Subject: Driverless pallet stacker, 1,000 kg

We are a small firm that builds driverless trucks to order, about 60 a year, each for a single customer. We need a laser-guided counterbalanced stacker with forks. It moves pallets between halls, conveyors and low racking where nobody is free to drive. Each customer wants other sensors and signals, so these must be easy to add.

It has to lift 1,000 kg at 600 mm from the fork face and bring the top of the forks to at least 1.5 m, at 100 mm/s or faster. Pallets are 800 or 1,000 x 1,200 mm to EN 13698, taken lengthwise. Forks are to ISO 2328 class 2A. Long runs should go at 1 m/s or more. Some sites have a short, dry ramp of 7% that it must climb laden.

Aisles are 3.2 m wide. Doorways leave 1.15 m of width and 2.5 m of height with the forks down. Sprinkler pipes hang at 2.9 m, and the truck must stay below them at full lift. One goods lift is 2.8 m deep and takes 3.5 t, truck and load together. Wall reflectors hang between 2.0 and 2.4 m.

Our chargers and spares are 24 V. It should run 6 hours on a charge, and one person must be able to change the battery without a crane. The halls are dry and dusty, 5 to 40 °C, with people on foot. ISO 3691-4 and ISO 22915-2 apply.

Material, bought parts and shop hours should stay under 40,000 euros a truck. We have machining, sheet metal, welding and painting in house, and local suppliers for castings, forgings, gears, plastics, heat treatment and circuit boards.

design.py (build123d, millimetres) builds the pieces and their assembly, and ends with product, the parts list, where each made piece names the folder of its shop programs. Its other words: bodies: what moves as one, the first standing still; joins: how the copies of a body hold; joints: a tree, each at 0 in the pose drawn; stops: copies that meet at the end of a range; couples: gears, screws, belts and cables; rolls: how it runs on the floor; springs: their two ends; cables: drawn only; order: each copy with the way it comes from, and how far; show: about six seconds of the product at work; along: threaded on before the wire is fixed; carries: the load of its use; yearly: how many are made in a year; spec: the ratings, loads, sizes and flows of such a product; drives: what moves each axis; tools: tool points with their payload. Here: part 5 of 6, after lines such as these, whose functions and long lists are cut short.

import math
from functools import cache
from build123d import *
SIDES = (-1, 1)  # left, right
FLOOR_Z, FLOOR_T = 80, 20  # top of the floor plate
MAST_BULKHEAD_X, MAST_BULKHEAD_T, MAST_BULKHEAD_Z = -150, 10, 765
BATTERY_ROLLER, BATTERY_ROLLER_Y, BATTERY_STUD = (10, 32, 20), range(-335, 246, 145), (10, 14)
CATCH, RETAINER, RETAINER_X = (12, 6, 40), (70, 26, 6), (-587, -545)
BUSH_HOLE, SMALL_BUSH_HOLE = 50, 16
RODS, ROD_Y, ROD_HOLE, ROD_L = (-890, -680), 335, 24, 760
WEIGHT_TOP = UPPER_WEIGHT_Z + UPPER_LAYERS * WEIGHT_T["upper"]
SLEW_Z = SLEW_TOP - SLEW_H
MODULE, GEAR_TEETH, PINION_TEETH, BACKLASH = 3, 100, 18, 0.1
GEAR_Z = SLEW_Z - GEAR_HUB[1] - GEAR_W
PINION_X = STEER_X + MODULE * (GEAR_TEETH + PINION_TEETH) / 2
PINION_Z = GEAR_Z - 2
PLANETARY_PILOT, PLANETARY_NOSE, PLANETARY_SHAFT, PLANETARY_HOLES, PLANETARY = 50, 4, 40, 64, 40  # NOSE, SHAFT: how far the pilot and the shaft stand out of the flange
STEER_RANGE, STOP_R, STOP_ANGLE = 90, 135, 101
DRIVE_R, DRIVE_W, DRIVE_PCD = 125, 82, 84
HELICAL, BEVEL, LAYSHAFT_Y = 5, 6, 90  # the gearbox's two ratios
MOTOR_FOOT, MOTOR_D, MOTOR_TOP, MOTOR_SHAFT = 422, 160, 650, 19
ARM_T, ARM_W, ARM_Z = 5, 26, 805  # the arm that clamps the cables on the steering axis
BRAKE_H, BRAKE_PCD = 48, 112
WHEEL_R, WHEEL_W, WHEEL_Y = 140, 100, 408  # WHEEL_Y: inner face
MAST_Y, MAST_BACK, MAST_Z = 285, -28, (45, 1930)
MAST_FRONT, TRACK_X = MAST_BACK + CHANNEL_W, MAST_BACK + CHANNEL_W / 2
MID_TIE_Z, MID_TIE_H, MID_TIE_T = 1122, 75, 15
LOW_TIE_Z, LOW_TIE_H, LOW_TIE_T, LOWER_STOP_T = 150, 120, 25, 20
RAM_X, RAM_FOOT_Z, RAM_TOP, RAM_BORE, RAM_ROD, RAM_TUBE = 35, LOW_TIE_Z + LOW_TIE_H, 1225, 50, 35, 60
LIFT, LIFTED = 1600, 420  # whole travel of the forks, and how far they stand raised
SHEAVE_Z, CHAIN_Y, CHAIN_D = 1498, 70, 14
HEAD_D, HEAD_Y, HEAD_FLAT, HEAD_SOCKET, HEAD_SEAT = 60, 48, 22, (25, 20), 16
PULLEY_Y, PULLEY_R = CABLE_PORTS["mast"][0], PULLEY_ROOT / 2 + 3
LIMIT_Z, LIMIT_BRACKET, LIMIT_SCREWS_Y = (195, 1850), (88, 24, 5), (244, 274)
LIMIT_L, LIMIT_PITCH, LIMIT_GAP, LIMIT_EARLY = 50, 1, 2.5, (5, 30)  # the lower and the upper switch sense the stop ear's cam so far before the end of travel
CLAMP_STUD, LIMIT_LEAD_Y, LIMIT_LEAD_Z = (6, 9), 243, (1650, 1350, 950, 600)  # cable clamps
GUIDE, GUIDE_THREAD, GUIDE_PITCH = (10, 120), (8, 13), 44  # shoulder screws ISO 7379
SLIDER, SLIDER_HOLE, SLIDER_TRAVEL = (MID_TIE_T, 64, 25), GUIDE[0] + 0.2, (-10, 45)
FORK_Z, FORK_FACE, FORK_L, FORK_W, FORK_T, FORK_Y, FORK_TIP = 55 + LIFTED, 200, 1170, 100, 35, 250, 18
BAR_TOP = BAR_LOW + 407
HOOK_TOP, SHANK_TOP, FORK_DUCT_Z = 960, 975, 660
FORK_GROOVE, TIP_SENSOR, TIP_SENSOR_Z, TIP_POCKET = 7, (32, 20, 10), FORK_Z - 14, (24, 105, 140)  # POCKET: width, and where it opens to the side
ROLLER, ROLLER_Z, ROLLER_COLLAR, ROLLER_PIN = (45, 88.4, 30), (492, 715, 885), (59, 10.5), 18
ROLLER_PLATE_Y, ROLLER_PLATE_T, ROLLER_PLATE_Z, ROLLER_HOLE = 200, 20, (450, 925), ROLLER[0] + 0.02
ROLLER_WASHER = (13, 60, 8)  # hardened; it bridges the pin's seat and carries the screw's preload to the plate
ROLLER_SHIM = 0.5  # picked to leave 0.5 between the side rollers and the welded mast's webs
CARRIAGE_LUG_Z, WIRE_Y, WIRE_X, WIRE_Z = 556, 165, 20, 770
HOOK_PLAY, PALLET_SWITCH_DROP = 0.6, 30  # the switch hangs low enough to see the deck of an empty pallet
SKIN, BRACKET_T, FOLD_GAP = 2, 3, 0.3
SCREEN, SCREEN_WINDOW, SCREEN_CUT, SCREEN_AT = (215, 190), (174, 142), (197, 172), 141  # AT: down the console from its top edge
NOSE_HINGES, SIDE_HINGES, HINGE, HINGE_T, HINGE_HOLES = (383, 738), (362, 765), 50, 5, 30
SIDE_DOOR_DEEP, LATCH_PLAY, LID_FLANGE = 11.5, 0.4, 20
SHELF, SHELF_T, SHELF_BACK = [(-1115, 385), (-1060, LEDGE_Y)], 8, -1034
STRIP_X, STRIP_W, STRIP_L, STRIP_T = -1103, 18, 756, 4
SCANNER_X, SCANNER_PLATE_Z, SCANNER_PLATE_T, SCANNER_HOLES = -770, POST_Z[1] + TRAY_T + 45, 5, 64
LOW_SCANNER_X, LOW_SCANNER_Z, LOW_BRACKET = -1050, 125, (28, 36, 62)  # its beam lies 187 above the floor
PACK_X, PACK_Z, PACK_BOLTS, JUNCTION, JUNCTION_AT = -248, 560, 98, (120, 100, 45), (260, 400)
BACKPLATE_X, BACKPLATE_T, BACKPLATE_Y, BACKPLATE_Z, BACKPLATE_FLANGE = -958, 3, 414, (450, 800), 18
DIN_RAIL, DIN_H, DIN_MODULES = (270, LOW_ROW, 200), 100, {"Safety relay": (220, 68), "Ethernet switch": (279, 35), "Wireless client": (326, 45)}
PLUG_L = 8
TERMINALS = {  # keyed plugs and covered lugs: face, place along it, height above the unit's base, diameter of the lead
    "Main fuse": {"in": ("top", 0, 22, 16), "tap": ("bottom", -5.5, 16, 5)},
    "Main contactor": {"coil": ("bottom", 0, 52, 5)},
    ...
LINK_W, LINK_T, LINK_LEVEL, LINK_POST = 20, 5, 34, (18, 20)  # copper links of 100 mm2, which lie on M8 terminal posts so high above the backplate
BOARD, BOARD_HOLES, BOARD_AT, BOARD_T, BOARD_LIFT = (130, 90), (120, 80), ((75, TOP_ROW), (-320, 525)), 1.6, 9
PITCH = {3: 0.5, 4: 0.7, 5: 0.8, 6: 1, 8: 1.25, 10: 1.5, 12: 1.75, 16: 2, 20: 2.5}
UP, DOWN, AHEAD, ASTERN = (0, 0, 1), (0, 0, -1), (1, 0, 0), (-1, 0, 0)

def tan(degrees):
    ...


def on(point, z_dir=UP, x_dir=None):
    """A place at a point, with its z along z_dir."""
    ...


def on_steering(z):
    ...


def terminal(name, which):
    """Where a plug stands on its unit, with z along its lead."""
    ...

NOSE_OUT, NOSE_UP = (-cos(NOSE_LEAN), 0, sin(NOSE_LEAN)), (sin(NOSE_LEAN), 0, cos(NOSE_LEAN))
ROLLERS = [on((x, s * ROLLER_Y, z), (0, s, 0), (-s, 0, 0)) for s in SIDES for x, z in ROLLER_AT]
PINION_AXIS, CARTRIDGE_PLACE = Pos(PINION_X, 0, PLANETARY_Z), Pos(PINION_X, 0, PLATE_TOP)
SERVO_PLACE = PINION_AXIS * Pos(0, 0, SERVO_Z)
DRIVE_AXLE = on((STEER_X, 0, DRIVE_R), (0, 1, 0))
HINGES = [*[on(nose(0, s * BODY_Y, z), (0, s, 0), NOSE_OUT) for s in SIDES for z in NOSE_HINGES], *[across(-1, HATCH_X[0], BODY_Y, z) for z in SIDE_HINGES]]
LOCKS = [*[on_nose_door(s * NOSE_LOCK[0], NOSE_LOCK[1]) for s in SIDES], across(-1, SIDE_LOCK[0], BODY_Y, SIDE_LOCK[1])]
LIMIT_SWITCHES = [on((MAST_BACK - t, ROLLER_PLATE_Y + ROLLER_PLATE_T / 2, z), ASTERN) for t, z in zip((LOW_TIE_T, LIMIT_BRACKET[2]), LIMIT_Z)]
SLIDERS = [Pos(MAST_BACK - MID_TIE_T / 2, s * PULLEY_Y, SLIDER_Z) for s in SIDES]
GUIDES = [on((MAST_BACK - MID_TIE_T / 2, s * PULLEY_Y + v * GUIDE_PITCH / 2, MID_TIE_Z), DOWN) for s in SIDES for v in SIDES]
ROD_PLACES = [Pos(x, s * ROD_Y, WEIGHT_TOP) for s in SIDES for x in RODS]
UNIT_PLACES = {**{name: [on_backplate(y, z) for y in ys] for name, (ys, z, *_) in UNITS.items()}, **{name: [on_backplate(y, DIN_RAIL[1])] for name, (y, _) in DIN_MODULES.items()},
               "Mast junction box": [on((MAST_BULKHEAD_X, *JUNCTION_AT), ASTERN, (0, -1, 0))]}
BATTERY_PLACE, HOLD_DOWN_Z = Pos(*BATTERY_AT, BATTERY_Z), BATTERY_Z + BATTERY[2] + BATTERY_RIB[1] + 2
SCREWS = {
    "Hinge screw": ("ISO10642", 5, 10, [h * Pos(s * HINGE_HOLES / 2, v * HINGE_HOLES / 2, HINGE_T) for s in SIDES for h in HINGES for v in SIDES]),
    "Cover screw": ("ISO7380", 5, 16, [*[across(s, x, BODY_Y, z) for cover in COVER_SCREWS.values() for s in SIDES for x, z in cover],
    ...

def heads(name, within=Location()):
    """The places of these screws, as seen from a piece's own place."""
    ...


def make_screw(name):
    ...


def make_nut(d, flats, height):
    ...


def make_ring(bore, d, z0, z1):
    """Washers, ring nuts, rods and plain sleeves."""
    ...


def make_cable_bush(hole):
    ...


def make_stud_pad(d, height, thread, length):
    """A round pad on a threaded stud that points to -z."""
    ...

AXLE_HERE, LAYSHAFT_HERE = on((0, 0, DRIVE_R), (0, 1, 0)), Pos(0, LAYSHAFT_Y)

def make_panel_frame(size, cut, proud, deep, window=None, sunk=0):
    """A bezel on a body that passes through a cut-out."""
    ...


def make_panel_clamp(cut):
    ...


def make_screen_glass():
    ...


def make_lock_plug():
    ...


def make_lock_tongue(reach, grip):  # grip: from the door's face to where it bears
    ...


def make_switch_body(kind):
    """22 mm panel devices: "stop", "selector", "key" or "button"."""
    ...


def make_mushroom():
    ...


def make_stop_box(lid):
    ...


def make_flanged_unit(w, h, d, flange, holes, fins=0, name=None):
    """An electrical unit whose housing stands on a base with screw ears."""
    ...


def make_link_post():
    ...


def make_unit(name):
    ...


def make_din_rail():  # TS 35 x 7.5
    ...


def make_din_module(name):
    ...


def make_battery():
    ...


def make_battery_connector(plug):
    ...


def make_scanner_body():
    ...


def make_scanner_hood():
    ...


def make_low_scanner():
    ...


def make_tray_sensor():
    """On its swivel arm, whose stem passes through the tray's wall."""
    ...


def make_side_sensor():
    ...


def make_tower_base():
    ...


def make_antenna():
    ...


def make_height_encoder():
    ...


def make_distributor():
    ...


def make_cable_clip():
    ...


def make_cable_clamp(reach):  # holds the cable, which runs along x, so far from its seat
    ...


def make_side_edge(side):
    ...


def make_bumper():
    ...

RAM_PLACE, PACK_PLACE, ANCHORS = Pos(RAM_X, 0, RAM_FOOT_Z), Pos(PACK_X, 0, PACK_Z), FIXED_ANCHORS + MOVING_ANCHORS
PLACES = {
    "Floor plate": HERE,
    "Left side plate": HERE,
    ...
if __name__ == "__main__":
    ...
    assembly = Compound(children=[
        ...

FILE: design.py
        *[at * make_ring(19, 24, -SKIN - 3, -SKIN) for at in PLACES["Lock nut"]],  # Lock nut
        *[at * make_lock_plug() for at in PLACES["Lock plug"]],  # Lock plug
        *[at * make_lock_tongue(36, 2 * SKIN + FOLD_GAP + LATCH_PLAY) for at in PLACES["Nose lock tongue"]],  # Nose lock tongue
        *[at * make_lock_tongue(51, SIDE_DOOR_DEEP + FOLD_GAP + CATCH[1] + LATCH_PLAY) for at in PLACES["Side lock tongue"]],  # Side lock tongue
        *[at * make_panel_frame(SCREEN, SCREEN_CUT, 6, 38, SCREEN_WINDOW, 2) for at in PLACES["Touchscreen"]],  # Touchscreen
        *[at * make_screen_glass() for at in PLACES["Touchscreen glass"]],  # Touchscreen glass
        *[at * make_panel_clamp(SCREEN_CUT) for at in PLACES["Touchscreen clamp"]],  # Touchscreen clamp
        *[at * make_switch_body("stop") for at in PLACES["Emergency stop button"]],  # Emergency stop button
        *[at * make_mushroom() for at in PLACES["Emergency stop head"]],  # Emergency stop head
        *[at * make_switch_body("selector") for at in PLACES["Mode selector"]],  # Mode selector
        *[at * make_switch_body("key") for at in PLACES["Key switch"]],  # Key switch
        *[at * make_switch_body("button") for at in PLACES["Push button"]],  # Push button
        *[at * make_ring(22, 28, -SKIN - 3.5, -SKIN) for at in PLACES["Switch nut"]],  # Switch nut
        *[at * make_stop_box(False) for at in PLACES["Stop box base"]],  # Stop box base
        *[at * make_stop_box(True) for at in PLACES["Stop box lid"]],  # Stop box lid
        *[at * make_mushroom() for at in PLACES["Side emergency stop head"]],  # Side emergency stop head
        *[at * make_scanner_body() for at in PLACES["Navigation scanner"]],  # Navigation scanner
        *[at * make_scanner_hood() for at in PLACES["Navigation scanner window"]],  # Navigation scanner window
        *[at * make_low_scanner() for at in PLACES["Obstacle scanner"]],  # Obstacle scanner
        *[at * make_tray_sensor() for at in PLACES["Tray sensor"]],  # Tray sensor
        *[at * make_ring(0, 18, 56, 63) for at in PLACES["Tray sensor lens"]],  # Tray sensor lens
        *[at * make_ring(0, 10, 0, 3) for at in PLACES["Tray sensor pivot"]],  # Tray sensor pivot
        *[at * make_side_sensor() for at in PLACES["Side sensor"]],  # Side sensor
        *[at * make_ring(0, 12, 0, LIMIT_L) for at in PLACES["Lift limit switch"]],  # Lift limit switch
        *[at * make_nut(12, 17, 4) for at in PLACES["Limit switch nut"]],  # Limit switch nut
        *[at * make_cable_clamp(RAM_X - PULLEY_R - MAST_BACK) for at in PLACES["Mast cable clamp"]],  # Mast cable clamp
        *[at * make_cable_clamp(ROLLER_PLATE_Y - PULLEY_Y) for at in PLACES["Carriage cable clamp"]],  # Carriage cable clamp
        *[at * make_tower_base() for at in PLACES["Signal tower base"]],  # Signal tower base
        *[at * make_ring(0, 46, 168, 232) for at in PLACES["Signal tower green lamp"]],  # Signal tower green lamp
        *[at * make_ring(0, 46, 232, 286) for at in PLACES["Signal tower red lamp"]],  # Signal tower red lamp
        *[at * make_ring(0, 46, 286, 296) for at in PLACES["Signal tower cap"]],  # Signal tower cap
        *[at * make_antenna() for at in PLACES["Antenna"]],  # Antenna
        *[at * make_stud_pad(17, 22, 12, 12) for at in PLACES["Service socket"]],  # Service socket
        *[at * make_height_encoder() for at in PLACES["Height encoder"]],  # Height encoder
        *[at * make_stud_pad(10, ROLLER_PLATE_Y - WIRE_Y + 4, 6, 14) for at in PLACES["Wire pin"]],  # Wire pin
        *[at * make_distributor() for at in PLACES["Carriage distributor"]],  # Carriage distributor
        *[at * make_flanged_unit(72, 96, 34, 4, ((-30, PALLET_SWITCH_DROP), (30, PALLET_SWITCH_DROP))) for at in PLACES["Pallet switch"]],  # Pallet switch
        *[at * make_flanged_unit(*JUNCTION, 5, ((-54, 0), (54, 0)), name="Mast junction box") for at in PLACES["Mast junction box"]],  # Mast junction box
        *[at * make_battery() for at in PLACES["Battery"]],  # Battery
        *[at * make_battery_connector(False) for at in PLACES["Battery socket"]],  # Battery socket
        *[at * make_battery_connector(True) for at in PLACES["Battery plug"]],  # Battery plug
        *[at * make_unit("Traction controller") for at in PLACES["Traction controller"]],  # Traction controller
        *[at * make_link_post() for at in PLACES["Traction controller terminal"]],  # Traction controller terminal
        *[at * make_unit("Steering controller") for at in PLACES["Steering controller"]],  # Steering controller
        *[at * make_unit("DC converter") for at in PLACES["DC converter"]],  # DC converter
        *[at * make_unit("Main fuse") for at in PLACES["Main fuse"]],  # Main fuse
        *[at * make_link_post() for at in PLACES["Main fuse terminal"]],  # Main fuse terminal
        *[at * make_unit("Control fuse") for at in PLACES["Control fuse"]],  # Control fuse
        *[at * make_unit("Main contactor") for at in PLACES["Main contactor"]],  # Main contactor
        *[at * make_link_post() for at in PLACES["Main contactor terminal"]],  # Main contactor terminal
        *[at * make_unit("Distribution block") for at in PLACES["Distribution block"]],  # Distribution block
        *[at * make_link_post() for at in PLACES["Distribution block terminal"]],  # Distribution block terminal
        *[at * make_unit("Vehicle controller") for at in PLACES["Vehicle controller"]],  # Vehicle controller
        *[at * make_din_rail() for at in PLACES["DIN rail"]],  # DIN rail
        *[at * make_din_module("Safety relay") for at in PLACES["Safety relay"]],  # Safety relay
        *[at * make_din_module("Ethernet switch") for at in PLACES["Ethernet switch"]],  # Ethernet switch
        *[at * make_din_module("Wireless client") for at in PLACES["Wireless client"]],  # Wireless client
        *[at * make_cable_clip() for at in PLACES["Cable clip"]],  # Cable clip
        *[at * make_cable_bush(BUSH_HOLE) for at in PLACES["Cable bush"]],  # Cable bush
        *[at * make_cable_bush(SMALL_BUSH_HOLE) for at in PLACES["Small cable bush"]],  # Small cable bush
        *[at * make_side_edge(-1) for at in PLACES["Left safety edge"]],  # Left safety edge
        *[at * make_side_edge(1) for at in PLACES["Right safety edge"]],  # Right safety edge
        *[at * make_bumper() for at in PLACES["Bumper"]],  # Bumper
        *[at * make_screw("Hinge screw") for at in PLACES["Hinge screw"]],  # Hinge screw
        *[at * make_screw("Cover screw") for at in PLACES["Cover screw"]],  # Cover screw
        *[at * make_screw("Lid screw, thread lock") for at in PLACES["Lid screw, thread lock"]],  # Lid screw, thread lock
        *[at * make_screw("Apron screw, thread lock") for at in PLACES["Apron screw, thread lock"]],  # Apron screw, thread lock
        *[at * make_screw("Rating plate screw") for at in PLACES["Rating plate screw"]],  # Rating plate screw
        *[at * make_screw("Stop box screw") for at in PLACES["Stop box screw"]],  # Stop box screw
        *[at * make_screw("Side sensor screw") for at in PLACES["Side sensor screw"]],  # Side sensor screw
        *[at * make_screw("Edge screw") for at in PLACES["Edge screw"]],  # Edge screw
        *[at * make_screw("Shelf screw") for at in PLACES["Shelf screw"]],  # Shelf screw
        *[at * make_screw("Bumper screw") for at in PLACES["Bumper screw"]],  # Bumper screw
        *[at * make_screw("Low bracket screw, thread lock") for at in PLACES["Low bracket screw, thread lock"]],  # Low bracket screw, thread lock
        *[at * make_screw("Low scanner screw") for at in PLACES["Low scanner screw"]],  # Low scanner screw
        *[at * make_screw("Well guard screw, thread lock") for at in PLACES["Well guard screw, thread lock"]],  # Well guard screw, thread lock
        *[at * make_screw("Pillar screw") for at in PLACES["Pillar screw"]],  # Pillar screw
        *[at * make_screw("Slewing ring screw") for at in PLACES["Slewing ring screw"]],  # Slewing ring screw
        *[at * make_screw("Drive unit screw") for at in PLACES["Drive unit screw"]],  # Drive unit screw
        *[at * make_screw("Drive wheel screw") for at in PLACES["Drive wheel screw"]],  # Drive wheel screw
        *[at * make_screw("Brake screw") for at in PLACES["Brake screw"]],  # Brake screw
        *[at * make_screw("Encoder screw, thread lock") for at in PLACES["Encoder screw, thread lock"]],  # Encoder screw, thread lock
        *[at * make_screw("Steering encoder screw, thread lock") for at in PLACES["Steering encoder screw, thread lock"]],  # Steering encoder screw, thread lock
        *[at * make_screw("Cable arm screw") for at in PLACES["Cable arm screw"]],  # Cable arm screw
        *[at * make_screw("Arm clip screw, thread lock") for at in PLACES["Arm clip screw, thread lock"]],  # Arm clip screw, thread lock
        *[at * make_screw("Planetary gearbox screw") for at in PLACES["Planetary gearbox screw"]],  # Planetary gearbox screw
        *[at * make_screw("Hub clamp screw, thread lock") for at in PLACES["Hub clamp screw, thread lock"]],  # Hub clamp screw, thread lock
        *[at * make_screw("Steering motor screw") for at in PLACES["Steering motor screw"]],  # Steering motor screw
        *[at * make_screw("Pinion screw, thread lock") for at in PLACES["Pinion screw, thread lock"]],  # Pinion screw, thread lock
        *[at * make_screw("Hub cap screw") for at in PLACES["Hub cap screw"]],  # Hub cap screw
        *[at * make_screw("Mast bolt") for at in PLACES["Mast bolt"]],  # Mast bolt
        *[at * make_screw("Clamp bolt") for at in PLACES["Clamp bolt"]],  # Clamp bolt
        *[at * make_screw("Lower stop screw") for at in PLACES["Lower stop screw"]],  # Lower stop screw
        *[at * make_screw("Upper stop screw") for at in PLACES["Upper stop screw"]],  # Upper stop screw
        *[at * make_screw("Limit bracket screw") for at in PLACES["Limit bracket screw"]],  # Limit bracket screw
        *[at * make_screw("Cylinder screw") for at in PLACES["Cylinder screw"]],  # Cylinder screw
        *[at * make_screw("Crosshead screw") for at in PLACES["Crosshead screw"]],  # Crosshead screw
        *[at * make_screw("Keeper screw, thread lock") for at in PLACES["Keeper screw, thread lock"]],  # Keeper screw, thread lock
        *[at * make_screw("Pulley screw, thread lock") for at in PLACES["Pulley screw, thread lock"]],  # Pulley screw, thread lock
        *[at * make_screw("Roller screw, thread lock") for at in PLACES["Roller screw, thread lock"]],  # Roller screw, thread lock
        *[at * make_screw("Fork lock screw") for at in PLACES["Fork lock screw"]],  # Fork lock screw
        *[at * make_screw("Tip sensor screw") for at in PLACES["Tip sensor screw"]],  # Tip sensor screw
        *[at * make_screw("Backrest screw") for at in PLACES["Backrest screw"]],  # Backrest screw
        *[at * make_screw("Distributor screw") for at in PLACES["Distributor screw"]],  # Distributor screw
        *[at * make_screw("Pallet switch screw") for at in PLACES["Pallet switch screw"]],  # Pallet switch screw
        *[at * make_screw("Height encoder screw") for at in PLACES["Height encoder screw"]],  # Height encoder screw
        *[at * make_screw("Pack screw") for at in PLACES["Pack screw"]],  # Pack screw
        *[at * make_screw("Pack tie screw") for at in PLACES["Pack tie screw"]],  # Pack tie screw
        *[at * make_screw("Junction box screw") for at in PLACES["Junction box screw"]],  # Junction box screw
        *[at * make_screw("Battery screw") for at in PLACES["Battery screw"]],  # Battery screw
        *[at * make_screw("Battery stop screw") for at in PLACES["Battery stop screw"]],  # Battery stop screw
        *[at * make_screw("Socket screw") for at in PLACES["Socket screw"]],  # Socket screw
        *[at * make_screw("Post screw") for at in PLACES["Post screw"]],  # Post screw
        *[at * make_screw("Post fitting screw, thread lock") for at in PLACES["Post fitting screw, thread lock"]],  # Post fitting screw, thread lock
        *[at * make_screw("Tray screw, thread lock") for at in PLACES["Tray screw, thread lock"]],  # Tray screw, thread lock
        *[at * make_screw("Scanner screw") for at in PLACES["Scanner screw"]],  # Scanner screw
        *[at * make_screw("Backplate screw, thread lock") for at in PLACES["Backplate screw, thread lock"]],  # Backplate screw, thread lock
        *[at * make_screw("Unit screw") for at in PLACES["Unit screw"]],  # Unit screw
        *[at * make_screw("Link screw") for at in PLACES["Link screw"]],  # Link screw
        *[at * make_screw("Rail screw, thread lock") for at in PLACES["Rail screw, thread lock"]],  # Rail screw, thread lock
        *[at * make_screw("Board screw") for at in PLACES["Board screw"]],  # Board screw
    ])


# ================================================================ The product
def made(folder, material, finish, **more):
    return {"folder": folder, "material": material, "finish": finish, **more}


def unit(label, material, finish, grams, threads=(), **more):
    return {"bought": label, "material": material, "finish": finish, "grams": grams, **({"threads": threads} if threads else {}), **more}


def xyz(point):
    return [round(v, 3) for v in Vector(point)]


def thread(male, d, z0, z1, pitch=None, place=Location()):
    return {"male": male, "d": d, "pitch": pitch or PITCH[d], "from": xyz((place * Pos(0, 0, z0)).position), "to": xyz((place * Pos(0, 0, z1)).position)}


def tapped(screws, place, start, depth):
    return [thread(False, SCREWS[screws][1], -start, -start - depth, place=at) for at in heads(screws, place)]


S235, S355, DC01, CRMO = "mild steel S235", "structural steel S355", "steel DC01", "alloy steel 42CrMo4"
ORANGE, GREY, DARK, SLATE, STEEL_BLUE, BLACK = "#f24a1d paint", "#43484d paint", "#2b3036 paint", "#39434c paint", "#505b66 paint", "#1e2022 paint"
ZINC, BLACKENED, SATIN, RUBBER, PLASTIC, RED = "zinc steel", "blackened steel", "#c4c4be paint", "black rubber", "black plastic", "#cf2f2c plastic"
LOAD_TYRE, DRIVE_WHEEL = "press-on tyre 280 x 100 x 178, polyurethane on a steel band", "drive wheel 250 x 82 for 1,500 kg, polyurethane on iron"
SLEWING_RING = "crossed roller slewing bearing RU228, 160 x 295 x 35, 12 counterbored holes in each ring, sealed, static 173 kN"
COMBINED_BEARING, STUD_ROLLER = "combined mast bearing 4.058, 88.4 with side roller, on a tapped pin 45 with a keyway", "stud roller 32 x 20, ball bearing, M10 stud, static 1.5 kN"
GEARBOX, MOTOR = "vertical drive gearbox 30:1, helical and spiral bevel stage, 450 N m", "AC traction motor 24 V 1.5 kW, 2700 rpm, with temperature sensor"
BRAKE, PLANETARY_GEARBOX = "spring-applied motor brake 16 N m, 24 V, with hand release", "two-stage planetary gearbox 40:1, size 80, 60 N m, shaft 20 x 40, keyed input hub"
SERVO, NEEDLES = "servo motor 24 V 200 W, 1.27 N m at 1500 rpm, with absolute multiturn encoder, keyed shaft and second shaft end", "drawn cup needle bearing HK3520, 35 x 42 x 20"
SPEED_ENCODER = "hollow-shaft safety encoder, PL d, 1024 lines, with a sin/cos output and a separate HTL output, 24 V"
ANGLE_ENCODER = "hollow-shaft safety encoder, PL d, absolute multiturn, two channels, 24 V"
CYLINDER = "single-acting hydraulic cylinder 50/35 x 800, 180 bar, with hose-burst valve"
PACK = "hydraulic power pack 24 V 2.0 kW, 6.5 l/min, relief 140 bar, with gear pump, check valve and contactor"
DOOR_HINGE, FLUSH_PULL, CAM_LOCK = "surface hinge 50 x 50, die cast, 180 degrees", "flush pull 54 x 114 with its clamp", "cam lock 19 x 20 with its tongue"
SCREEN_UNIT, STOP_BUTTON = "touchscreen 8 inch, 24 V 8 W, with its clamp frame", "emergency stop button 22 mm, 38 mm head, 2 NC"
STOP_STATION, NAVIGATION = "emergency stop in a box 68 x 68, 38 mm head, 2 NC", "navigation laser scanner for wall reflectors, 24 V 10 W"
SPOT_SENSOR, TOWER = "laser distance sensor on a swivel arm, 24 V", "signal tower 46 mm, red and green LED, with sounder, 24 V 4 W"
CONNECTOR = "keyed battery connector 350 A, 500 A for 2 min, with pilot contacts, panel socket and plug"
POWER_UNITS = {"Main fuse": "fuse 300 A 48 V in its holder", "Main contactor": "contactor 24 V 400 A, with mirror contact and coil suppressor",
               "Distribution block": "two-pole distribution block 400 A, with taps fused at 250, 160 and 40 A",
               "Traction controller": "AC traction controller 24 V 250 A, CAN, with key input, precharge, brake output and two-channel safe torque off"}
PIECES = {
    "Floor plate": made("floor_plate", S235, ORANGE, threads=[thread(False, 20, FLOOR_Z - WEIGHT_TOP, FLOOR_Z - FLOOR_T - WEIGHT_TOP, place=at) for at in ROD_PLACES]),
    "Left side plate": made("left_side_plate", S235, ORANGE),
    "Right side plate": made("right_side_plate", S235, ORANGE),
    "Front bulkhead": made("front_bulkhead", S235, ORANGE),
    "Rear bulkhead": made("rear_bulkhead", S235, ORANGE),
    "Post gusset": made("post_gusset", S235, ORANGE),
    "Mast bulkhead": made("mast_bulkhead", S355, ORANGE),
    "Pump box side": made("pump_box_side", S355, ORANGE),
    "Mast cheek": made("mast_cheek", S355, ORANGE),
    "Mast seat": made("mast_seat", S355, ORANGE),
    "Fender": made("fender", S235, ORANGE),
    "Sill": made("sill", S235, ORANGE),
    "Mast guard": made("mast_guard", S235, ORANGE),
    "Guard cap": made("guard_cap", S235, ORANGE),
    "Jacking boss": made("jacking_boss", S235, ORANGE),
    "Jacking pad": made("jacking_pad", S235, ORANGE),
    "Stub axle": made("stub_axle", S355, ORANGE),
    "Front battery rail": made("front_battery_rail", S235, ORANGE),
    "Rear battery rail": made("rear_battery_rail", S235, ORANGE),
    "Battery stop": made("battery_stop", S235, ORANGE),
    "Battery hold-down": made("battery_hold_down", S235, ORANGE),
    "Battery retainer": made("battery_retainer", S235, ZINC),
    "Door catch": made("door_catch", S235, ORANGE),
    "Console rest": made("console_rest", S235, ORANGE),
    "Deck rest": made("console_rest", S235, ORANGE),
    "Backplate post": made("backplate_post", S235, ORANGE),
    "Drive pillar": made("drive_pillar", S355, ORANGE),
    "Apron rail": made("apron_rail", S235, ORANGE),
    "Lower counterweight": made("lower_counterweight", S235, BLACK),
    "Middle counterweight": made("middle_counterweight", S235, BLACK),
    "Well guard": made("well_guard", DC01, DARK),
    "Upper counterweight": made("upper_counterweight", S235, BLACK),
    "Bay counterweight": made("bay_counterweight", S235, ORANGE),
    "Drive plate": made("drive_plate", S355, GREY),
    "Steering gear": made("steering_gear", CRMO, BLACKENED),  # as sold: quenched and tempered to 30 HRC
    "Steering pinion": made("steering_pinion", "case-hardening steel 16MnCr5", BLACKENED),
    "Pinion cartridge": made("pinion_cartridge", "steel C45", BLACKENED),
    "Cable arm": made("cable_arm", S235, ZINC),
    "Wheel hub": made("wheel_hub", S355, BLACK),
    "Hub cap": made("hub_cap", S235, BLACK),
    "Inner wheel spacer": made("inner_wheel_spacer", S355, BLACKENED),
    "Outer wheel spacer": made("outer_wheel_spacer", S355, BLACKENED),
    "Left mast channel": made("left_mast_channel", S355, SLATE),
    "Right mast channel": made("right_mast_channel", S355, SLATE),
    "Top tie": made("top_tie", S355, SLATE),
    "Upper stop": made("upper_stop", S355, SLATE),
    "Limit switch bracket": made("limit_switch_bracket", S235, SLATE, threads=[thread(False, 12, 0, -LIMIT_BRACKET[2], LIMIT_PITCH, LIMIT_SWITCHES[1])]),
    "Middle tie": made("middle_tie", S355, SLATE),
    "Lower tie": made("lower_tie", S355, SLATE, threads=[thread(False, 12, 0, -LOW_TIE_T, LIMIT_PITCH, LIMIT_SWITCHES[0])]),
    "Mast lug": made("mast_lug", S355, SLATE),
    "Mast shim": made("mast_shim", "galvanised steel DX51D", ZINC),
    "Mast clamp plate": made("mast_clamp_plate", S355, SLATE),
    "Cylinder foot": made("cylinder_foot", S355, SLATE),
    "Foot gusset": made("foot_gusset", S355, SLATE),
    "Mast anchor lug": made("mast_anchor_lug", S355, SLATE),
    "Lower stop": made("lower_stop", S355, ZINC),
    "Crosshead": made("crosshead", CRMO, BLACKENED),
    "Chain sheave": made("chain_sheave", "steel C45", BLACKENED),
    "Pulley sleeve": made("pulley_sleeve", "steel C45", BLACKENED),
    "Cable pulley": made("cable_pulley", "acetal (POM)", "black plastic"),
    "Keeper": made("keeper", DC01, BLACK),
    "Tensioner slider": made("tensioner_slider", "brass C360", "brass"),
    "Tensioner spring": made("tensioner_spring", "stainless steel 304", "stainless steel"),
    "Tensioner stop": unit("stop pin 8 x 40, M6 stud", "steel", ZINC, 18, [thread(True, CLAMP_STUD[0], 0, -CLAMP_STUD[1])]),
    "Upper fork bar": made("upper_fork_bar", S355, BLACK),
    "Lower fork bar": made("lower_fork_bar", S355, BLACK),
    "Roller plate": made("roller_plate", S355, BLACK),
    "Carriage anchor lug": made("carriage_anchor_lug", S355, BLACK),
    "Backrest hoop": made("backrest_hoop", S235, SLATE),
    "Backrest rail": made("backrest_rail", S235, SLATE),
    "Backrest bar": made("backrest_bar", S235, SLATE),
    "Backrest leg": made("backrest_leg", S235, SLATE),
    "Left nose door": made("left_nose_door", DC01, GREY),
    "Right nose door": made("right_nose_door", DC01, GREY),
    "Side door": made("side_door", DC01, "#465461 paint"),
    "Console": made("console", DC01, GREY),
    "Deck": made("deck", DC01, GREY),
    "Console shim": made("console_shim", "galvanised steel DX51D", ZINC),
    "Deck shim": made("deck_shim", "galvanised steel DX51D", ZINC),
    "Pump box lid": made("pump_box_lid", DC01, ORANGE),
    "Apron": made("apron", DC01, GREY),
    "Bumper shelf": made("bumper_shelf", S235, DARK),
    "Skirt": made("skirt", DC01, DARK),
    "Bumper strip": made("bumper_strip", "aluminium 6063-T6", "aluminium"),
    "Low scanner bracket": made("low_scanner_bracket", DC01, DARK),
    "Rating plate": made("rating_plate", "aluminium 5052-H32", "#555b61 paint"),
    "Post": made("post", S235, STEEL_BLUE),
    "Post foot": made("post_foot", S235, STEEL_BLUE),
    "Scanner tray": made("scanner_tray", DC01, STEEL_BLUE),
    "Scanner plate": made("scanner_plate", S235, STEEL_BLUE),
    "Tower bracket": made("tower_bracket", S235, ZINC),
    "Backplate": made("backplate", "galvanised steel DX51D", ZINC),
    "IO board": made("io_board", "FR4", "green"),
    "Supply link": made("supply_link", "copper", "tin"),
    "Traction link": made("traction_link", "copper", "tin"),
    "Counterweight rod": {"bought": f"ROD M20x{ROD_L}"},
    "Rod washer": {"bought": "ISO7089 M20"},
    "Rod nut": {"bought": "ISO4032 M20"},
    "Anchor nut": {"bought": "ISO4032 M12"},
    "Post nut": {"bought": "ISO4032 M10"},
    "Stem nut": {"bought": "ISO4035 M12"},
    "Tower nut": {"bought": "ISO4035 M16"},
    "Clinch nut": {"bought": "CLINCH M5"},
    "Deck nut": {"bought": "CLINCH M5"},
    "Unit nut": {"bought": "CLINCH M5"},
    "Board standoff": {"bought": f"STANDOFF M3x{BOARD_LIFT + BACKPLATE_T}"},
    "Pinion washer": unit("shaft end washer 6.4 x 25 x 4", "steel", ZINC, 14),
    "Pulley washer": unit("shaft end washer 13 x 50 x 6", "steel", BLACKENED, 86),
    "Tensioner guide screw": unit("shoulder screw 10 x 120, M8, ISO 7379, 12.9", "alloy steel 12.9", BLACKENED, 88, [thread(True, GUIDE_THREAD[0], 0, -GUIDE_THREAD[1])]),
    "Pillar washer": unit("shaft end washer 13 x 50 x 6", "steel", BLACKENED, 86),
    "Roller washer": unit("shaft end washer 13 x 60 x 8, hardened and tempered to 300 HV", "steel C45", BLACKENED, 169),
    "Roller shim": unit("shim ring DIN 988 45 x 55 x 0.5", "steel", "steel", 3),
    "Roller key": unit("square-ended parallel key DIN6885 B 6 x 6 x 14, steel C45", "steel C45", "steel", 3.96),
    "Backplate washer": {"bought": "ISO7089 M8"},
    "Link washer": {"bought": "ISO7089 M8"},
    "Tray standoff": unit("hexagon standoff M6 x 45, tapped through", "steel", ZINC, 21, [thread(False, 6, 0, 45)]),
    "Wheel bearing inner ring": unit("ball bearing 6209-2RS, 45 x 85 x 19", "steel", "steel", 150),
    "Wheel bearing outer ring": unit("ball bearing 6209-2RS, 45 x 85 x 19", "steel", "steel", 270),
    "Axle nut": unit("self-locking shaft nut M40 x 1.5", "steel", ZINC, 100, [thread(False, 40, 0, 11, 1.5)]),
    "Load tyre band": unit(LOAD_TYRE, "steel", "steel", 2720),
    "Load tyre": unit(LOAD_TYRE, "polyurethane", "#e0a01e rubber", 4000),
    "Sheave bearing inner ring": unit("ball bearing 6206-2RS, 30 x 62 x 16", "steel", "steel", 70),
    "Sheave bearing outer ring": unit("ball bearing 6206-2RS, 30 x 62 x 16", "steel", "steel", 130),
    "Sheave circlip": unit("bore circlip DIN 472 62 x 2, groove 65 x 2.15", "spring steel", BLACKENED, 11, flexible=True),
    "Mast roller inner ring": unit(COMBINED_BEARING, "steel", "steel", 950, tapped("Roller screw, thread lock", ROLLERS[0], ROLLER_WASHER[2] + ROLLER_PLATE_T + ROLLER_SHIM - ROLLER_PIN, 25)[:1]),
    "Mast roller": unit(COMBINED_BEARING, "steel", "steel", 760),
    "Mast side roller": unit(COMBINED_BEARING, "steel", "steel", 60),
    "Battery roller stud": unit(STUD_ROLLER, "steel", "steel", 25, [thread(True, BATTERY_STUD[0], 0, -BATTERY_STUD[1])]),
    "Battery roller": unit(STUD_ROLLER, "steel", "steel", 95),
    "Slewing inner ring": unit(SLEWING_RING, "steel", "steel", 5000),
    "Slewing outer ring": unit(SLEWING_RING, "steel", "steel", 6400),
    "Gearbox case": unit(GEARBOX, "cast iron", "#3b5f8a paint", 19000, tapped("Drive unit screw", on_steering(0), MOTOR_FOOT - GEAR_Z, 24)),
    "Gearbox output shaft": unit(GEARBOX, "steel", "steel", 4300, tapped("Drive wheel screw", DRIVE_AXLE, 14, 12)),
    "Gearbox layshaft": unit(GEARBOX, "steel", "steel", 3200),
    "Gearbox input pinion": unit(GEARBOX, "steel", "steel", 420),
    "Gearbox bearing": unit(GEARBOX, "steel", "steel", 430),
    "Gearbox seal": unit(GEARBOX, "rubber NBR", RUBBER, 20),
    "Drive wheel": unit(DRIVE_WHEEL, "cast iron", BLACK, 6500),
    "Drive tyre": unit(DRIVE_WHEEL, "polyurethane", "#e0a01e rubber", 1750),
    "Traction motor housing": unit(MOTOR, "aluminium", "aluminium", 5600, [*tapped("Brake screw", on_steering(0), BRAKE_H, 16), *tapped("Cable arm screw", on_steering(0), ARM_T, 10)]),
    "Traction motor stator": unit(MOTOR, "steel and copper", "copper", 11000),
    "Traction motor rotor": unit(MOTOR, "steel", "steel", 6800),
    "Motor bearing": unit(MOTOR, "steel", "steel", 130),
    "Brake body": unit(BRAKE, "steel", ZINC, 2350, tapped("Encoder screw, thread lock", on_steering(MOTOR_TOP), 3, 10)),
    "Brake disc": unit(BRAKE, "steel", BLACKENED, 255),
    "Traction encoder": unit(SPEED_ENCODER, "aluminium", PLASTIC, 220),
    "Traction encoder hub": unit(SPEED_ENCODER, "stainless steel", "stainless steel", 55),
    "Planetary gearbox": unit(PLANETARY_GEARBOX, "steel", BLACK, 1900, tapped("Steering motor screw", PINION_AXIS, 6, 12)),
    "Planetary output shaft": unit(PLANETARY_GEARBOX, "steel", "steel", 1000, [thread(False, 6, -PLANETARY_SHAFT, 17 - PLANETARY_SHAFT)]),
    "Planetary sun": unit(PLANETARY_GEARBOX, "steel", "steel", 75, tapped("Hub clamp screw, thread lock", PINION_AXIS, 4.6, 7)),
    "Needle bearing cup": unit(NEEDLES, "case-hardened sheet steel", "steel", 24.2),
    "Needle bearing needles": unit(NEEDLES, "bearing steel 100Cr6 needles in a steel cage", "steel", 19.8),
    "Steering motor housing": unit(SERVO, "aluminium", BLACK, 520, tapped("Steering encoder screw, thread lock", SERVO_PLACE, 3, 10)),
    "Steering motor stator": unit(SERVO, "steel and copper", "copper", 640),
    "Steering motor rotor": unit(SERVO, "steel", "steel", 350),
    "Steering encoder": unit(ANGLE_ENCODER, "aluminium", PLASTIC, 110),
    "Steering encoder hub": unit(ANGLE_ENCODER, "stainless steel", "stainless steel", 28),
    "Steering stop buffer": unit("stop buffer 24 x 26, polyurethane on a steel core, M10 stud", "steel", RUBBER, 60, [thread(True, 10, 0, -15)]),
    "Anti-tip pad": unit("skid pad 60 x 35, polyamide, M12 stud", "PA6", PLASTIC, 140, [thread(True, 12, 0, -18)]),
    "Lift cylinder barrel": unit(CYLINDER, "steel", BLACK, 8500, tapped("Cylinder screw", RAM_PLACE, MID_TIE_T, 23)),
    "Lift cylinder rod": unit(CYLINDER, "steel", "chrome", 7400, tapped("Crosshead screw", RAM_PLACE, HEAD_SEAT + HEAD_FLAT - HEAD_SOCKET[1], 27)),
    "Chain anchor": unit("leaf chain anchor M12 for LH1034 (BL534), with its pin", "steel", BLACKENED, 190, [thread(True, 12, -65, 40)]),
    "Fork": unit("forged fork ISO 2328 class 2A, 100 x 35 x 1170, with a milled cable groove and a pocket for a tip sensor", "steel", "#303234 paint", 42000,
                 [*tapped("Fork lock screw", Pos(0, FORK_Y), 17, HOOK_TOP - BAR_TOP - 17)[1:], *tapped("Tip sensor screw", Pos(0, FORK_Y), TIP_SENSOR[2] - 3, 6)[2:]]),
    "Fork tip sensor": unit("photoelectric proximity sensor 32 x 20 x 10, with test input, 24 V", "PBT", PLASTIC, 15),
    "Pump manifold": unit(PACK, "aluminium", "aluminium", 4200,
                          [*tapped("Pack screw", PACK_PLACE, MAST_BULKHEAD_T, 24), thread(False, 20, 60, 28, 1.5, Pos(-20, 0)), thread(False, 12, 60, 45, 1.5, Pos(17, 0))]),
    "Pump motor": unit(PACK, "steel", BLACK, 9500),
    "Oil tank": unit(PACK, "steel", BLACK, 3500, tapped("Pack tie screw", PACK_PLACE, 80, 12)),
    "Lowering valve": unit("proportional lowering valve, cartridge M20 x 1.5, coil 24 V 20 W", "steel", PLASTIC, 450, [thread(True, 20, 0, -28, 1.5)]),

    "Pressure sensor": unit("pressure sensor 0 to 250 bar, CAN, M12 x 1.5, 24 V", "stainless steel", "stainless steel", 90, [thread(True, 12, 0, -12, 1.5)]),
    "Hinge frame leaf": unit(DOOR_HINGE, "zinc", SATIN, 42),
    "Hinge door leaf": unit(DOOR_HINGE, "zinc", SATIN, 38),
    "Flush pull": unit(FLUSH_PULL, "ABS", "#bdbab2 plastic", 35, inside="#55534e plastic"),
    "Flush pull clamp": unit(FLUSH_PULL, "ABS", "#bdbab2 plastic", 8),
    "Lock barrel": unit(CAM_LOCK, "zinc", "chrome", 21, [thread(True, 19, 0, -20, 1)]),
    "Lock nut": unit(CAM_LOCK, "steel", ZINC, 4, [thread(False, 19, -SKIN, -SKIN - 3, 1)]),
    "Lock plug": unit(CAM_LOCK, "zinc", "chrome", 19),
    "Nose lock tongue": unit(CAM_LOCK, "steel", ZINC, 25),
    "Side lock tongue": unit(CAM_LOCK, "steel", ZINC, 21),
    "Touchscreen": unit(SCREEN_UNIT, "ABS", "#c2c0b2 plastic", 700),
    "Touchscreen glass": unit(SCREEN_UNIT, "glass", "#9aa0a0 plastic", 90),
    "Touchscreen clamp": unit(SCREEN_UNIT, "steel", ZINC, 60),
    "Emergency stop button": unit(STOP_BUTTON, "zinc", "chrome", 50, [thread(True, 22, 0, -14, 1.5)]),
    "Emergency stop head": unit(STOP_BUTTON, "PA6", RED, 14),
    "Mode selector": unit("selector switch 22 mm, 2 positions, 24 V", "PA6", PLASTIC, 40, [thread(True, 22, 0, -14, 1.5)]),
    "Key switch": unit("key switch 22 mm, 2 positions, 24 V 10 A, with its key", "PA6", PLASTIC, 60, [thread(True, 22, 0, -14, 1.5)]),
    "Push button": unit("stainless push button 22 mm, momentary, 1 NO, 24 V", "stainless steel", "stainless steel", 30, [thread(True, 22, 0, -14, 1.5)]),
    "Switch nut": unit("ring nut M22 x 1.5 of a panel switch", "brass", "brass", 7, [thread(False, 22, -SKIN, -SKIN - 3.5, 1.5)]),
    "Stop box base": unit(STOP_STATION, "ABS", PLASTIC, 60),
    "Stop box lid": unit(STOP_STATION, "ABS", "#f2c811 plastic", 70),
    "Side emergency stop head": unit(STOP_STATION, "PA6", RED, 14),
    "Navigation scanner": unit(NAVIGATION, "aluminium", "#2f86d6 paint", 850, tapped("Scanner screw", Pos(SCANNER_X, 0, SCANNER_PLATE_Z + SCANNER_PLATE_T), SCANNER_PLATE_T, 10)),
    "Navigation scanner window": unit(NAVIGATION, "PC", "#26272a plastic", 250),
    "Obstacle scanner": unit("safety laser scanner 60 x 60 x 86, 180 degrees, switched warning and protective fields, Ethernet, 24 V 4 W", "PC", PLASTIC, 250, tapped("Low scanner screw", Pos(LOW_SCANNER_X, 0, LOW_SCANNER_Z), 3, 11)),
    "Tray sensor": unit(SPOT_SENSOR, "aluminium", PLASTIC, 110, [thread(True, 12, 0, -12)]),
    "Tray sensor lens": unit(SPOT_SENSOR, "acrylic", "#9c1f26 plastic", 2),
    "Tray sensor pivot": unit(SPOT_SENSOR, "steel", ZINC, 2),
    "Side sensor": unit("photoelectric sensor 48 x 16, 24 V", "PBT", "#27367d plastic", 18),
    "Lift limit switch": unit("inductive limit switch M12 x 1 x 50, flush, 4 mm range, 24 V", "brass", "nickel", 25, [thread(True, 12, 0, LIMIT_L, LIMIT_PITCH)]),
    "Limit switch nut": unit("lock nut M12 x 1, 17 across flats", "brass", "nickel", 4, [thread(False, 12, 0, 4, LIMIT_PITCH)]),
    "Mast cable clamp": unit("swivel cable clamp for 6 mm, M6 stud", "aluminium", BLACK, 10, [thread(True, CLAMP_STUD[0], 0, -CLAMP_STUD[1])]),
    "Carriage cable clamp": unit("swivel cable clamp for 6 mm on a stand-off, M6 stud", "aluminium", "aluminium", 40, [thread(True, CLAMP_STUD[0], 0, -CLAMP_STUD[1])]),
    "Signal tower base": unit(TOWER, "ABS", "#d6d3bd plastic", 190, [thread(True, 16, 0, -14)]),
    "Signal tower green lamp": unit(TOWER, "PC", "#2fe07a plastic", 45),
    "Signal tower red lamp": unit(TOWER, "PC", "#c8332e plastic", 40),
    "Signal tower cap": unit(TOWER, "ABS", "#d6d3bd plastic", 10),
    "Antenna": unit("wireless LAN antenna, 2.4 and 5 GHz, M12 stud", "ABS", PLASTIC, 70, [thread(True, 12, 0, -12)]),
    "Service socket": unit("panel socket M12 for the teach pendant, with its cap", "brass", "nickel", 25, [thread(True, 12, 0, -12)]),
    "Height encoder": unit("draw-wire encoder, 2 m, absolute, 24 V", "aluminium", "aluminium", 500),
    "Wire pin": unit("draw-wire anchor pin 10 x 34, M6 stud", "steel", ZINC, 24, [thread(True, 6, 0, -14)]),
    "Carriage distributor": unit("sensor distribution box, 6 x M8 sockets, 24 V", "PA6", PLASTIC, 260),
    "Pallet switch": unit("pallet-in-place photoelectric switch, 24 V", "PBT", "#f2c811 plastic", 170),
    "Mast junction box": unit("sensor junction box, 9 keyed sockets, 24 V", "PA6", "grey plastic", 350),
    "Battery": unit("lithium iron phosphate battery 24 V 200 Ah, 600 A for 2 min, in a steel case with handle, with protection, thermistor, CAN and a 100 A charge socket", "steel", "#2b4f7a paint", 120000,
                    tapped("Battery screw", BATTERY_PLACE, RETAINER[2], 12)[1:]),
    "Battery socket": unit(CONNECTOR, "PC", RED, 320),
    "Battery plug": unit(CONNECTOR, "PC", RED, 300),
    "Traction controller": unit(POWER_UNITS["Traction controller"], "aluminium", "#30343a paint", 1700),
    "Steering controller": unit("servo controller 24 V 30 A, CAN, with key input, precharge and two-channel safe torque off", "aluminium", "#30343a paint", 650),
    "DC converter": unit("isolated DC converter 24 V to 24 V, 150 W", "aluminium", "aluminium", 480),
    "Main fuse": unit(POWER_UNITS["Main fuse"], "PBT", PLASTIC, 180),
    "Control fuse": unit("blade fuse 10 A 32 V in its holder", "PBT", PLASTIC, 30),
    "Main contactor": unit(POWER_UNITS["Main contactor"], "PBT", PLASTIC, 900),
    "Distribution block": unit(POWER_UNITS["Distribution block"], "PBT", "grey plastic", 850),
    **{f"{name} terminal": unit(label, "copper", "copper", 38, [thread(False, 8, 0, 3 - LINK_POST[1])]) for name, label in POWER_UNITS.items()},
    "Vehicle controller": unit("vehicle controller 24 V 25 W, CAN and Ethernet", "aluminium", "#3b5f8a paint", 1300),
    "DIN rail": unit("mounting rail TS 35 x 7.5, 200 long", "steel", ZINC, 70),
    "Safety relay": unit("configurable two-channel safety relay 24 V, with two safety encoder inputs for speed, direction and angle, and contactor feedback", "PA6", "#f2c811 plastic", 450),
    "Ethernet switch": unit("Ethernet switch, 5 ports, 24 V 3 W", "PA6", "grey plastic", 200),
    "Wireless client": unit("wireless LAN client 24 V 6 W, for an outside antenna", "PA6", "grey plastic", 280),
    "Cable clip": unit("cable clip 42, polyamide", "PA6", PLASTIC, 11),
    "Cable bush": unit("push-in cable bush for a 50 mm hole", "rubber EPDM", RUBBER, 8),
    "Small cable bush": unit("push-in cable bush for a 16 mm hole", "rubber EPDM", RUBBER, 2),
    "Left safety edge": unit("safety edge 17 x 30 on its carrier, left, 860 long", "rubber on aluminium", RUBBER, 950, tapped("Edge screw", Pos(), FLOOR_T, 13)[:3]),
    "Right safety edge": unit("safety edge 17 x 30 on its carrier, right, 860 long", "rubber on aluminium", RUBBER, 950, tapped("Edge screw", Pos(), FLOOR_T, 13)[3:]),
    "Bumper": unit("safety bumper 25 x 40 on its carrier, mitred to the nose", "rubber on aluminium", RUBBER, 2100, tapped("Bumper screw", Pos(), SHELF_T + STRIP_T, 18)),
    **{name: {"bought": f"{standard} M{d}x{length}", "finish": BLACKENED if name.startswith(("Hub cap", "Apron")) else ZINC} for name, (standard, d, length, _) in SCREWS.items()},
}


def copies(name, *numbers):
    return [f"{name}-{k}" for k in numbers or range(1, len(PLACES[name]) + 1)]


def every(*names):
    return [copy for name in names for copy in copies(name)]


def share(k, parts, *names):
    """The k-th of so many equal shares of each name's copies, counted from 0."""
    return [copy for name in names for copy in copies(name)[k * len(PLACES[name]) // parts:(k + 1) * len(PLACES[name]) // parts]]


def place_of(copy):
    name, number = copy.rsplit("-", 1)
    return PLACES[name][int(number) - 1]


def axis_of(place):
    return xyz((place * Pos(0, 0, 1)).position - place.position)


# ---------------------------------------------------------------- What moves as one
HANDS, DOORS = ("left", "right"), {"left door": "Left nose door-1", "right door": "Right nose door-1", "side door": "Side door-1"}
TONGUES = every("Nose lock tongue", "Side lock tongue")
ROLLER_BODIES = {"roller": "Mast roller", "side roller": "Mast side roller", "battery roller": "Battery roller"}
BODIES = {
    "frame": ["Floor plate-1"],
    "steering unit": copies("Cable clip", 2) + every("Cable arm", "Cable arm screw", "Arm clip screw, thread lock", "Slewing inner ring", "Steering gear", "Gearbox case", "Gearbox bearing", "Gearbox seal",
                                                     "Traction motor housing", "Traction motor stator", "Motor bearing", "Brake body", "Traction encoder", "Drive unit screw", "Brake screw", "Encoder screw, thread lock"),
    "steering pinion": every("Planetary output shaft", "Steering pinion", "Pinion washer", "Pinion screw, thread lock", "Needle bearing needles"),
    "steering rotor": every("Steering motor rotor", "Planetary sun", "Hub clamp screw, thread lock", "Steering encoder hub"),
    "drive wheel": every("Gearbox output shaft", "Drive wheel", "Drive tyre", "Drive wheel screw"),
    "layshaft": every("Gearbox layshaft"),
    "rotor": every("Traction motor rotor", "Gearbox input pinion", "Brake disc", "Traction encoder hub"),
    **{f"{hand} wheel": share(k, 2, "Wheel hub", "Load tyre band", "Load tyre", "Wheel bearing outer ring", "Outer wheel spacer", "Hub cap", "Hub cap screw") for k, hand in enumerate(HANDS)},
    "ram": every("Lift cylinder rod", "Crosshead", "Crosshead screw", "Sheave bearing inner ring", "Pulley sleeve", "Pulley washer", "Pulley screw, thread lock", "Keeper", "Keeper screw, thread lock"),
    **{f"{hand} sheave": share(k, 2, "Chain sheave", "Sheave bearing outer ring", "Sheave circlip") for k, hand in enumerate(HANDS)},
    **{f"{hand} pulley": share(k, 2, "Cable pulley") for k, hand in enumerate(HANDS)},
    **{f"{hand} tensioner": [*share(k, 2, "Tensioner slider", "Tensioner stop"), *copies("Mast cable clamp", k + 1)] for k, hand in enumerate(HANDS)},
    "carriage": [*every("Upper fork bar", "Lower fork bar", "Roller plate", "Carriage anchor lug", "Mast roller inner ring", "Roller shim", "Roller key", "Roller washer", "Roller screw, thread lock", "Wire pin", "Carriage cable clamp",
                        "Fork", "Fork lock screw", "Fork tip sensor", "Tip sensor screw", "Backrest hoop", "Backrest rail", "Backrest bar", "Backrest leg", "Backrest screw",
                        "Carriage distributor", "Distributor screw", "Pallet switch", "Pallet switch screw"), *copies("Chain anchor", 3, 4), *copies("Anchor nut", 3, 4, 7, 8)],
    **{f"{body} {k + 1}": [copy] for body, name in ROLLER_BODIES.items() for k, copy in enumerate(copies(name))},
    **{body: [door, *share(k, 3, "Hinge door leaf", "Flush pull", "Flush pull clamp", "Lock barrel", "Lock nut"), *share(k + 3, 6, "Hinge screw"), *share(k, 4, "Clinch nut")]
       for k, (body, door) in enumerate(DOORS.items())},
    **{f"{body} lock": [*share(k, 3, "Lock plug"), TONGUES[k]] for k, body in enumerate(DOORS)},
}


def joined(how, *pairs):
    return [[a, b, how] for one, others in pairs for a in ([one] if isinstance(one, str) else one) for b in others]


def paired(how, ones, others):
    return [[a, b, how] for a, b in zip(ones, others)]


SIDE_PLATES, CHANNELS = every("Left side plate", "Right side plate"), every("Left mast channel", "Right mast channel")
JOINS = [
    # MAG fillet welds, made in jigs before painting
    *joined("weld", ("Floor plate-1", [*SIDE_PLATES, *every("Front bulkhead", "Rear bulkhead", "Mast bulkhead", "Pump box side", "Mast cheek", "Fender", "Drive pillar", "Jacking pad", "Bay counterweight")]),
            (SIDE_PLATES, every("Front bulkhead", "Rear bulkhead", "Apron rail")), ("Rear bulkhead-1", every("Pump box side", "Rear battery rail", "Battery hold-down", "Door catch") + share(1, 2, "Deck rest")),
            ("Front bulkhead-1", ["Front battery rail-1"]), ("Battery stop-1", every("Front battery rail", "Rear battery rail")),
            (every("Post gusset"), every("Front bulkhead", "Rear bulkhead")), ("Mast bulkhead-1", every("Pump box side", "Mast cheek")), ("Mast guard-1", ["Mast cheek-1", "Guard cap-1"]),
            *[(SIDE_PLATES[k], share(k, 2, "Fender", "Sill", "Jacking boss", "Console rest", "Backplate post") + share(k, 4, "Deck rest")) for k in (0, 1)],
            *[(share(k, 2, "Pump box side"), share(k, 2, "Fender", "Sill", "Stub axle")) for k in (0, 1)],
            (CHANNELS, every("Top tie", "Middle tie", "Lower tie")), ("Middle tie-1", every("Mast anchor lug")),
            ("Lower tie-1", every("Cylinder foot", "Foot gusset")), ("Cylinder foot-1", ["Foot gusset-1"]),
            (every("Roller plate"), every("Upper fork bar", "Lower fork bar")), ("Lower fork bar-1", every("Carriage anchor lug")),
            ("Backrest hoop-1", every("Backrest rail", "Backrest bar", "Backrest leg")), ("Backrest rail-1", every("Backrest bar")),
            ("Post-1", every("Post foot", "Scanner tray")), ("Bumper shelf-1", ["Skirt-1"])),
    *paired("weld", every("Mast cheek") * 2, every("Stub axle", "Mast seat")), *paired("weld", CHANNELS, every("Mast lug")),
    *joined("press", *[(panel, share(k, 4, "Clinch nut")) for k, panel in enumerate([*DOORS.values(), "Console-1"])],
            ("Deck-1", every("Deck nut")), ("Pinion cartridge-1", ["Needle bearing cup-1"]), ("Backplate-1", every("Board standoff", "Unit nut")),
            *[(share(k, 2, "Wheel hub"), share(k, 2, "Load tyre band", "Wheel bearing outer ring")) for k in (0, 1)],
            *[(share(k, 2, "Chain sheave"), share(k, 2, "Sheave bearing outer ring")) for k in (0, 1)]),
    # the rubber bushes are sold oversize and are drawn as they sit in their holes
    *paired("press", ["Front bulkhead-1", "Rear bulkhead-1", *["Mast bulkhead-1"] * 3], every("Cable bush")),
    *paired("press", ["Mast bulkhead-1", "Floor plate-1", "Floor plate-1", "Post-1", *SIDE_PLATES, "Floor plate-1"], every("Small cable bush")),
    *joined("snap", ("DIN rail-1", every(*DIN_MODULES))),
    ["Steering motor rotor-1", "Planetary sun-1", "clamp"],
    ["Battery socket-1", "Battery plug-1", "press"],  # it is plugged in by hand and held by its sprung contacts
    ["Traction motor rotor-1", "Gearbox input pinion-1", "press"],  # the shaft slides into the pinion and drives it by its flat
]


# ---------------------------------------------------------------- Axes
def hinge(name, on_body, moves, place, **more):
    return {"name": name, "type": "hinge", "on": on_body, "moves": moves, "at": xyz(place.position), "axis": axis_of(place), **more}


def door_axis(k):
    """On the hinge pins, pointing so that the door opens with a rising angle."""
    return on((HINGES[2 * k] * Pos(0, 0, HINGE_T)).position, (NOSE_UP, tuple(-Vector(NOSE_UP)), DOWN)[k])


LOWEST, HIGHEST = -LIFTED, LIFT - LIFTED
JOINTS = [
    hinge("steer", "frame", "steering unit", on_steering(SLEW_Z), range=[-STEER_RANGE, STEER_RANGE]),
    hinge("steering pinion", "frame", "steering pinion", Pos(PINION_X, 0, PINION_Z)),
    hinge("steering rotor", "frame", "steering rotor", SERVO_PLACE),
    hinge("drive", "steering unit", "drive wheel", DRIVE_AXLE),
    hinge("layshaft", "steering unit", "layshaft", on_steering(2 * DRIVE_R) * LAYSHAFT_HERE),
    hinge("rotor", "steering unit", "rotor", on_steering(MOTOR_FOOT)),
    *[hinge(f"{hand} wheel", "frame", f"{hand} wheel", on((0, s * (WHEEL_Y + WHEEL_W / 2), WHEEL_R), (0, 1, 0))) for s, hand in zip(SIDES, HANDS)],
    {"name": "ram", "type": "slide", "on": "frame", "moves": "ram", "at": [RAM_X, 0, RAM_TOP], "axis": [0, 0, 1], "range": [LOWEST / 2, HIGHEST / 2]},
    {"name": "lift", "type": "slide", "on": "frame", "moves": "carriage", "at": [TRACK_X, 0, ROLLER_Z[1]], "axis": [0, 0, 1], "range": [LOWEST, HIGHEST]},
    *[hinge(f"{hand} {wheel}", "ram", f"{hand} {wheel}", on((RAM_X, s * y, SHEAVE_Z), (0, 1, 0))) for wheel, y in (("sheave", CHAIN_Y), ("pulley", PULLEY_Y)) for s, hand in zip(SIDES, HANDS)],
    *[{"name": f"{hand} tensioner", "type": "slide", "on": "frame", "moves": f"{hand} tensioner", "at": xyz(at.position), "axis": [0, 0, 1], "range": list(SLIDER_TRAVEL), "holds_by": "load"}
      for at, hand in zip(SLIDERS, HANDS)],
    *[hinge(f"{body} {k + 1}", "frame" if "battery" in body else "carriage", f"{body} {k + 1}", at) for body, name in ROLLER_BODIES.items() for k, at in enumerate(PLACES[name])],
    *[hinge(door, "frame", door, door_axis(k), range=[0, 180], after={f"{door} lock": 90}, holds_by=[TONGUES[k], ("Console-1", "Console-1", "Door catch-1")[k]]) for k, door in enumerate(DOORS)],
    # a stop inside each lock lets its key turn only 90 degrees
    *[hinge(f"{door} lock", door, f"{door} lock", LOCKS[k], holds_by=[f"Lock plug-{k + 1}", f"Lock barrel-{k + 1}"]) for k, door in enumerate(DOORS)],
]
STOPS = [
    {"joint": "lift", "at": LOWEST, "between": ["Roller plate-1", "Lower stop-1"]},
    *[{"joint": "ram", "at": end / 2, "between": ["Lift cylinder rod-1", "Lift cylinder barrel-1"]} for end in (LOWEST, HIGHEST)],
    *[{"joint": f"{hand} tensioner", "at": SLIDER_TRAVEL[0], "between": [f"Tensioner slider-{k + 1}", f"Tensioner guide screw-{2 * k + 1}"]} for k, hand in enumerate(HANDS)],
    *[{"joint": f"{hand} tensioner", "at": SLIDER_TRAVEL[1], "between": [f"Tensioner stop-{k + 1}", "Middle tie-1"]} for k, hand in enumerate(HANDS)],
    *[{"joint": door, "at": 180, "between": [f"Hinge door leaf-{2 * k + 1}", f"Hinge frame leaf-{2 * k + 1}"]} for k, door in enumerate(DOORS)],
]
SPRINGS = [{"copy": copy, "from": ["frame", xyz(guide.position)], "to": [f"{HANDS[k // 2]} tensioner", xyz(place_of(copy).position)]} for k, (copy, guide) in enumerate(zip(copies("Tensioner spring"), GUIDES))]
COUPLES = [
    {"follows": "steering pinion", "drive": "steer", "ratio": -GEAR_TEETH / PINION_TEETH, "between": ["Steering pinion-1", "Steering gear-1"]},
    {"follows": "steering rotor", "drive": "steering pinion", "ratio": PLANETARY, "between": ["Planetary sun-1", "Planetary output shaft-1"], "unit": True},
    {"follows": "layshaft", "drive": "drive", "ratio": BEVEL, "between": ["Gearbox layshaft-1", "Gearbox output shaft-1"], "unit": True},
    {"follows": "rotor", "drive": "layshaft", "ratio": -HELICAL, "between": ["Gearbox input pinion-1", "Gearbox layshaft-1"], "unit": True},
    {"follows": "lift", "drive": "ram", "ratio": 2, "cable": True},
    *[{"follows": f"roller {k + 1}", "drive": "lift", "between": [f"Mast roller-{k + 1}", CHANNELS[k // len(ROLLER_Z)]], "friction": True} for k in range(len(ROLLERS))],
]
DRIVES = [
    # 1.27 N m at 1,500 rpm through 40:1 and 100:18; turning the wheel under the standing empty truck asks 216 N m
    {"joint": "steer", "by": ["Steering motor stator-1", "Steering motor rotor-1"], "rated": 228, "peak": 400, "speed": 40},
    {"joint": "drive", "by": ["Traction motor stator-1", "Traction motor rotor-1"], "rated": 145, "peak": 420, "speed": 535, "brake": True},
    # 125 bar working and 140 bar relief on a 50 mm bore; the rated load asks 115 bar, and 6.5 l/min lift it at 110 mm/s
    # the pressure sensor weighs each load once it hangs: over 120 bar, which is 1,050 kg, pump and drive are stopped and only lowering is left
    # the upper switch stops the pump 30 before the ram's end, of which its run-on takes 12; the rest is inched by the height encoder, with the lowering valve bleeding the flow
    # it only pushes: the forks sink by their weight through the lowering valve, and its brake is the check valve
    {"joint": "ram", "by": ["Lift cylinder barrel-1", "Lift cylinder rod-1"], "rated": 24500, "peak": 27400, "speed": 55, "brake": True},
]


# ---------------------------------------------------------------- Cables, chains and hose, laid as on such trucks
# Fixed runs are held by push-in ties in the backplate and the front bulkhead and by clamps on the mast; the ties are left off
def lead(d, *way, shift=(0, 0, 0), finish="black rubber", bodies=(), radius=None):
    """A cable through the corners of its way, rounded to 3.3 diameters. shift lays it beside another; its ends stay on their faces.
    bodies names the bodies of the first corners, the rest lie on the frame."""
    pts, shift = [Vector(p) + Vector(shift) for p in way], Vector(shift)
    ways = [(b - a).normalized() for a, b in zip(pts, pts[1:])]
    for k in (0, -1):
        pts[k] -= ways[k] * shift.dot(ways[k])
    bodies = [*bodies, *["frame"] * len(pts)]
    through = [(bodies[0], pts[0], ways[0])]
    for body, p, come, go in zip(bodies[1:], pts[1:], ways, ways[1:]):
        back = (radius or 3.3 * d) * tan(come.get_angle(go) / 2)
        through += [(body, p - come * back, come), (body, p + go * back, go)][:1 + (back > 0.01)]
    through.append((bodies[len(pts) - 1], pts[-1], ways[-1]))
    return {"d": d, "finish": finish, "through": [[body, xyz(p), xyz(heading)] for body, p, heading in through]}


def port(name, which, copy=0):
    """Where a lead enters its plug."""
    return tuple((UNIT_PLACES[name][copy] * terminal(name, which) * Pos(0, 0, PLUG_L)).position)


def at_z(p, z):
    return (p[0], p[1], z)


def link(a, b, z=None, **more):
    """From plug to plug: straight, or by a run at the height z."""
    start, end = port(*a), port(*b)
    return lead(TERMINALS[a[0]][a[1]][3], start, *([at_z(start, z), at_z(end, z)] if z else []), end, **more)
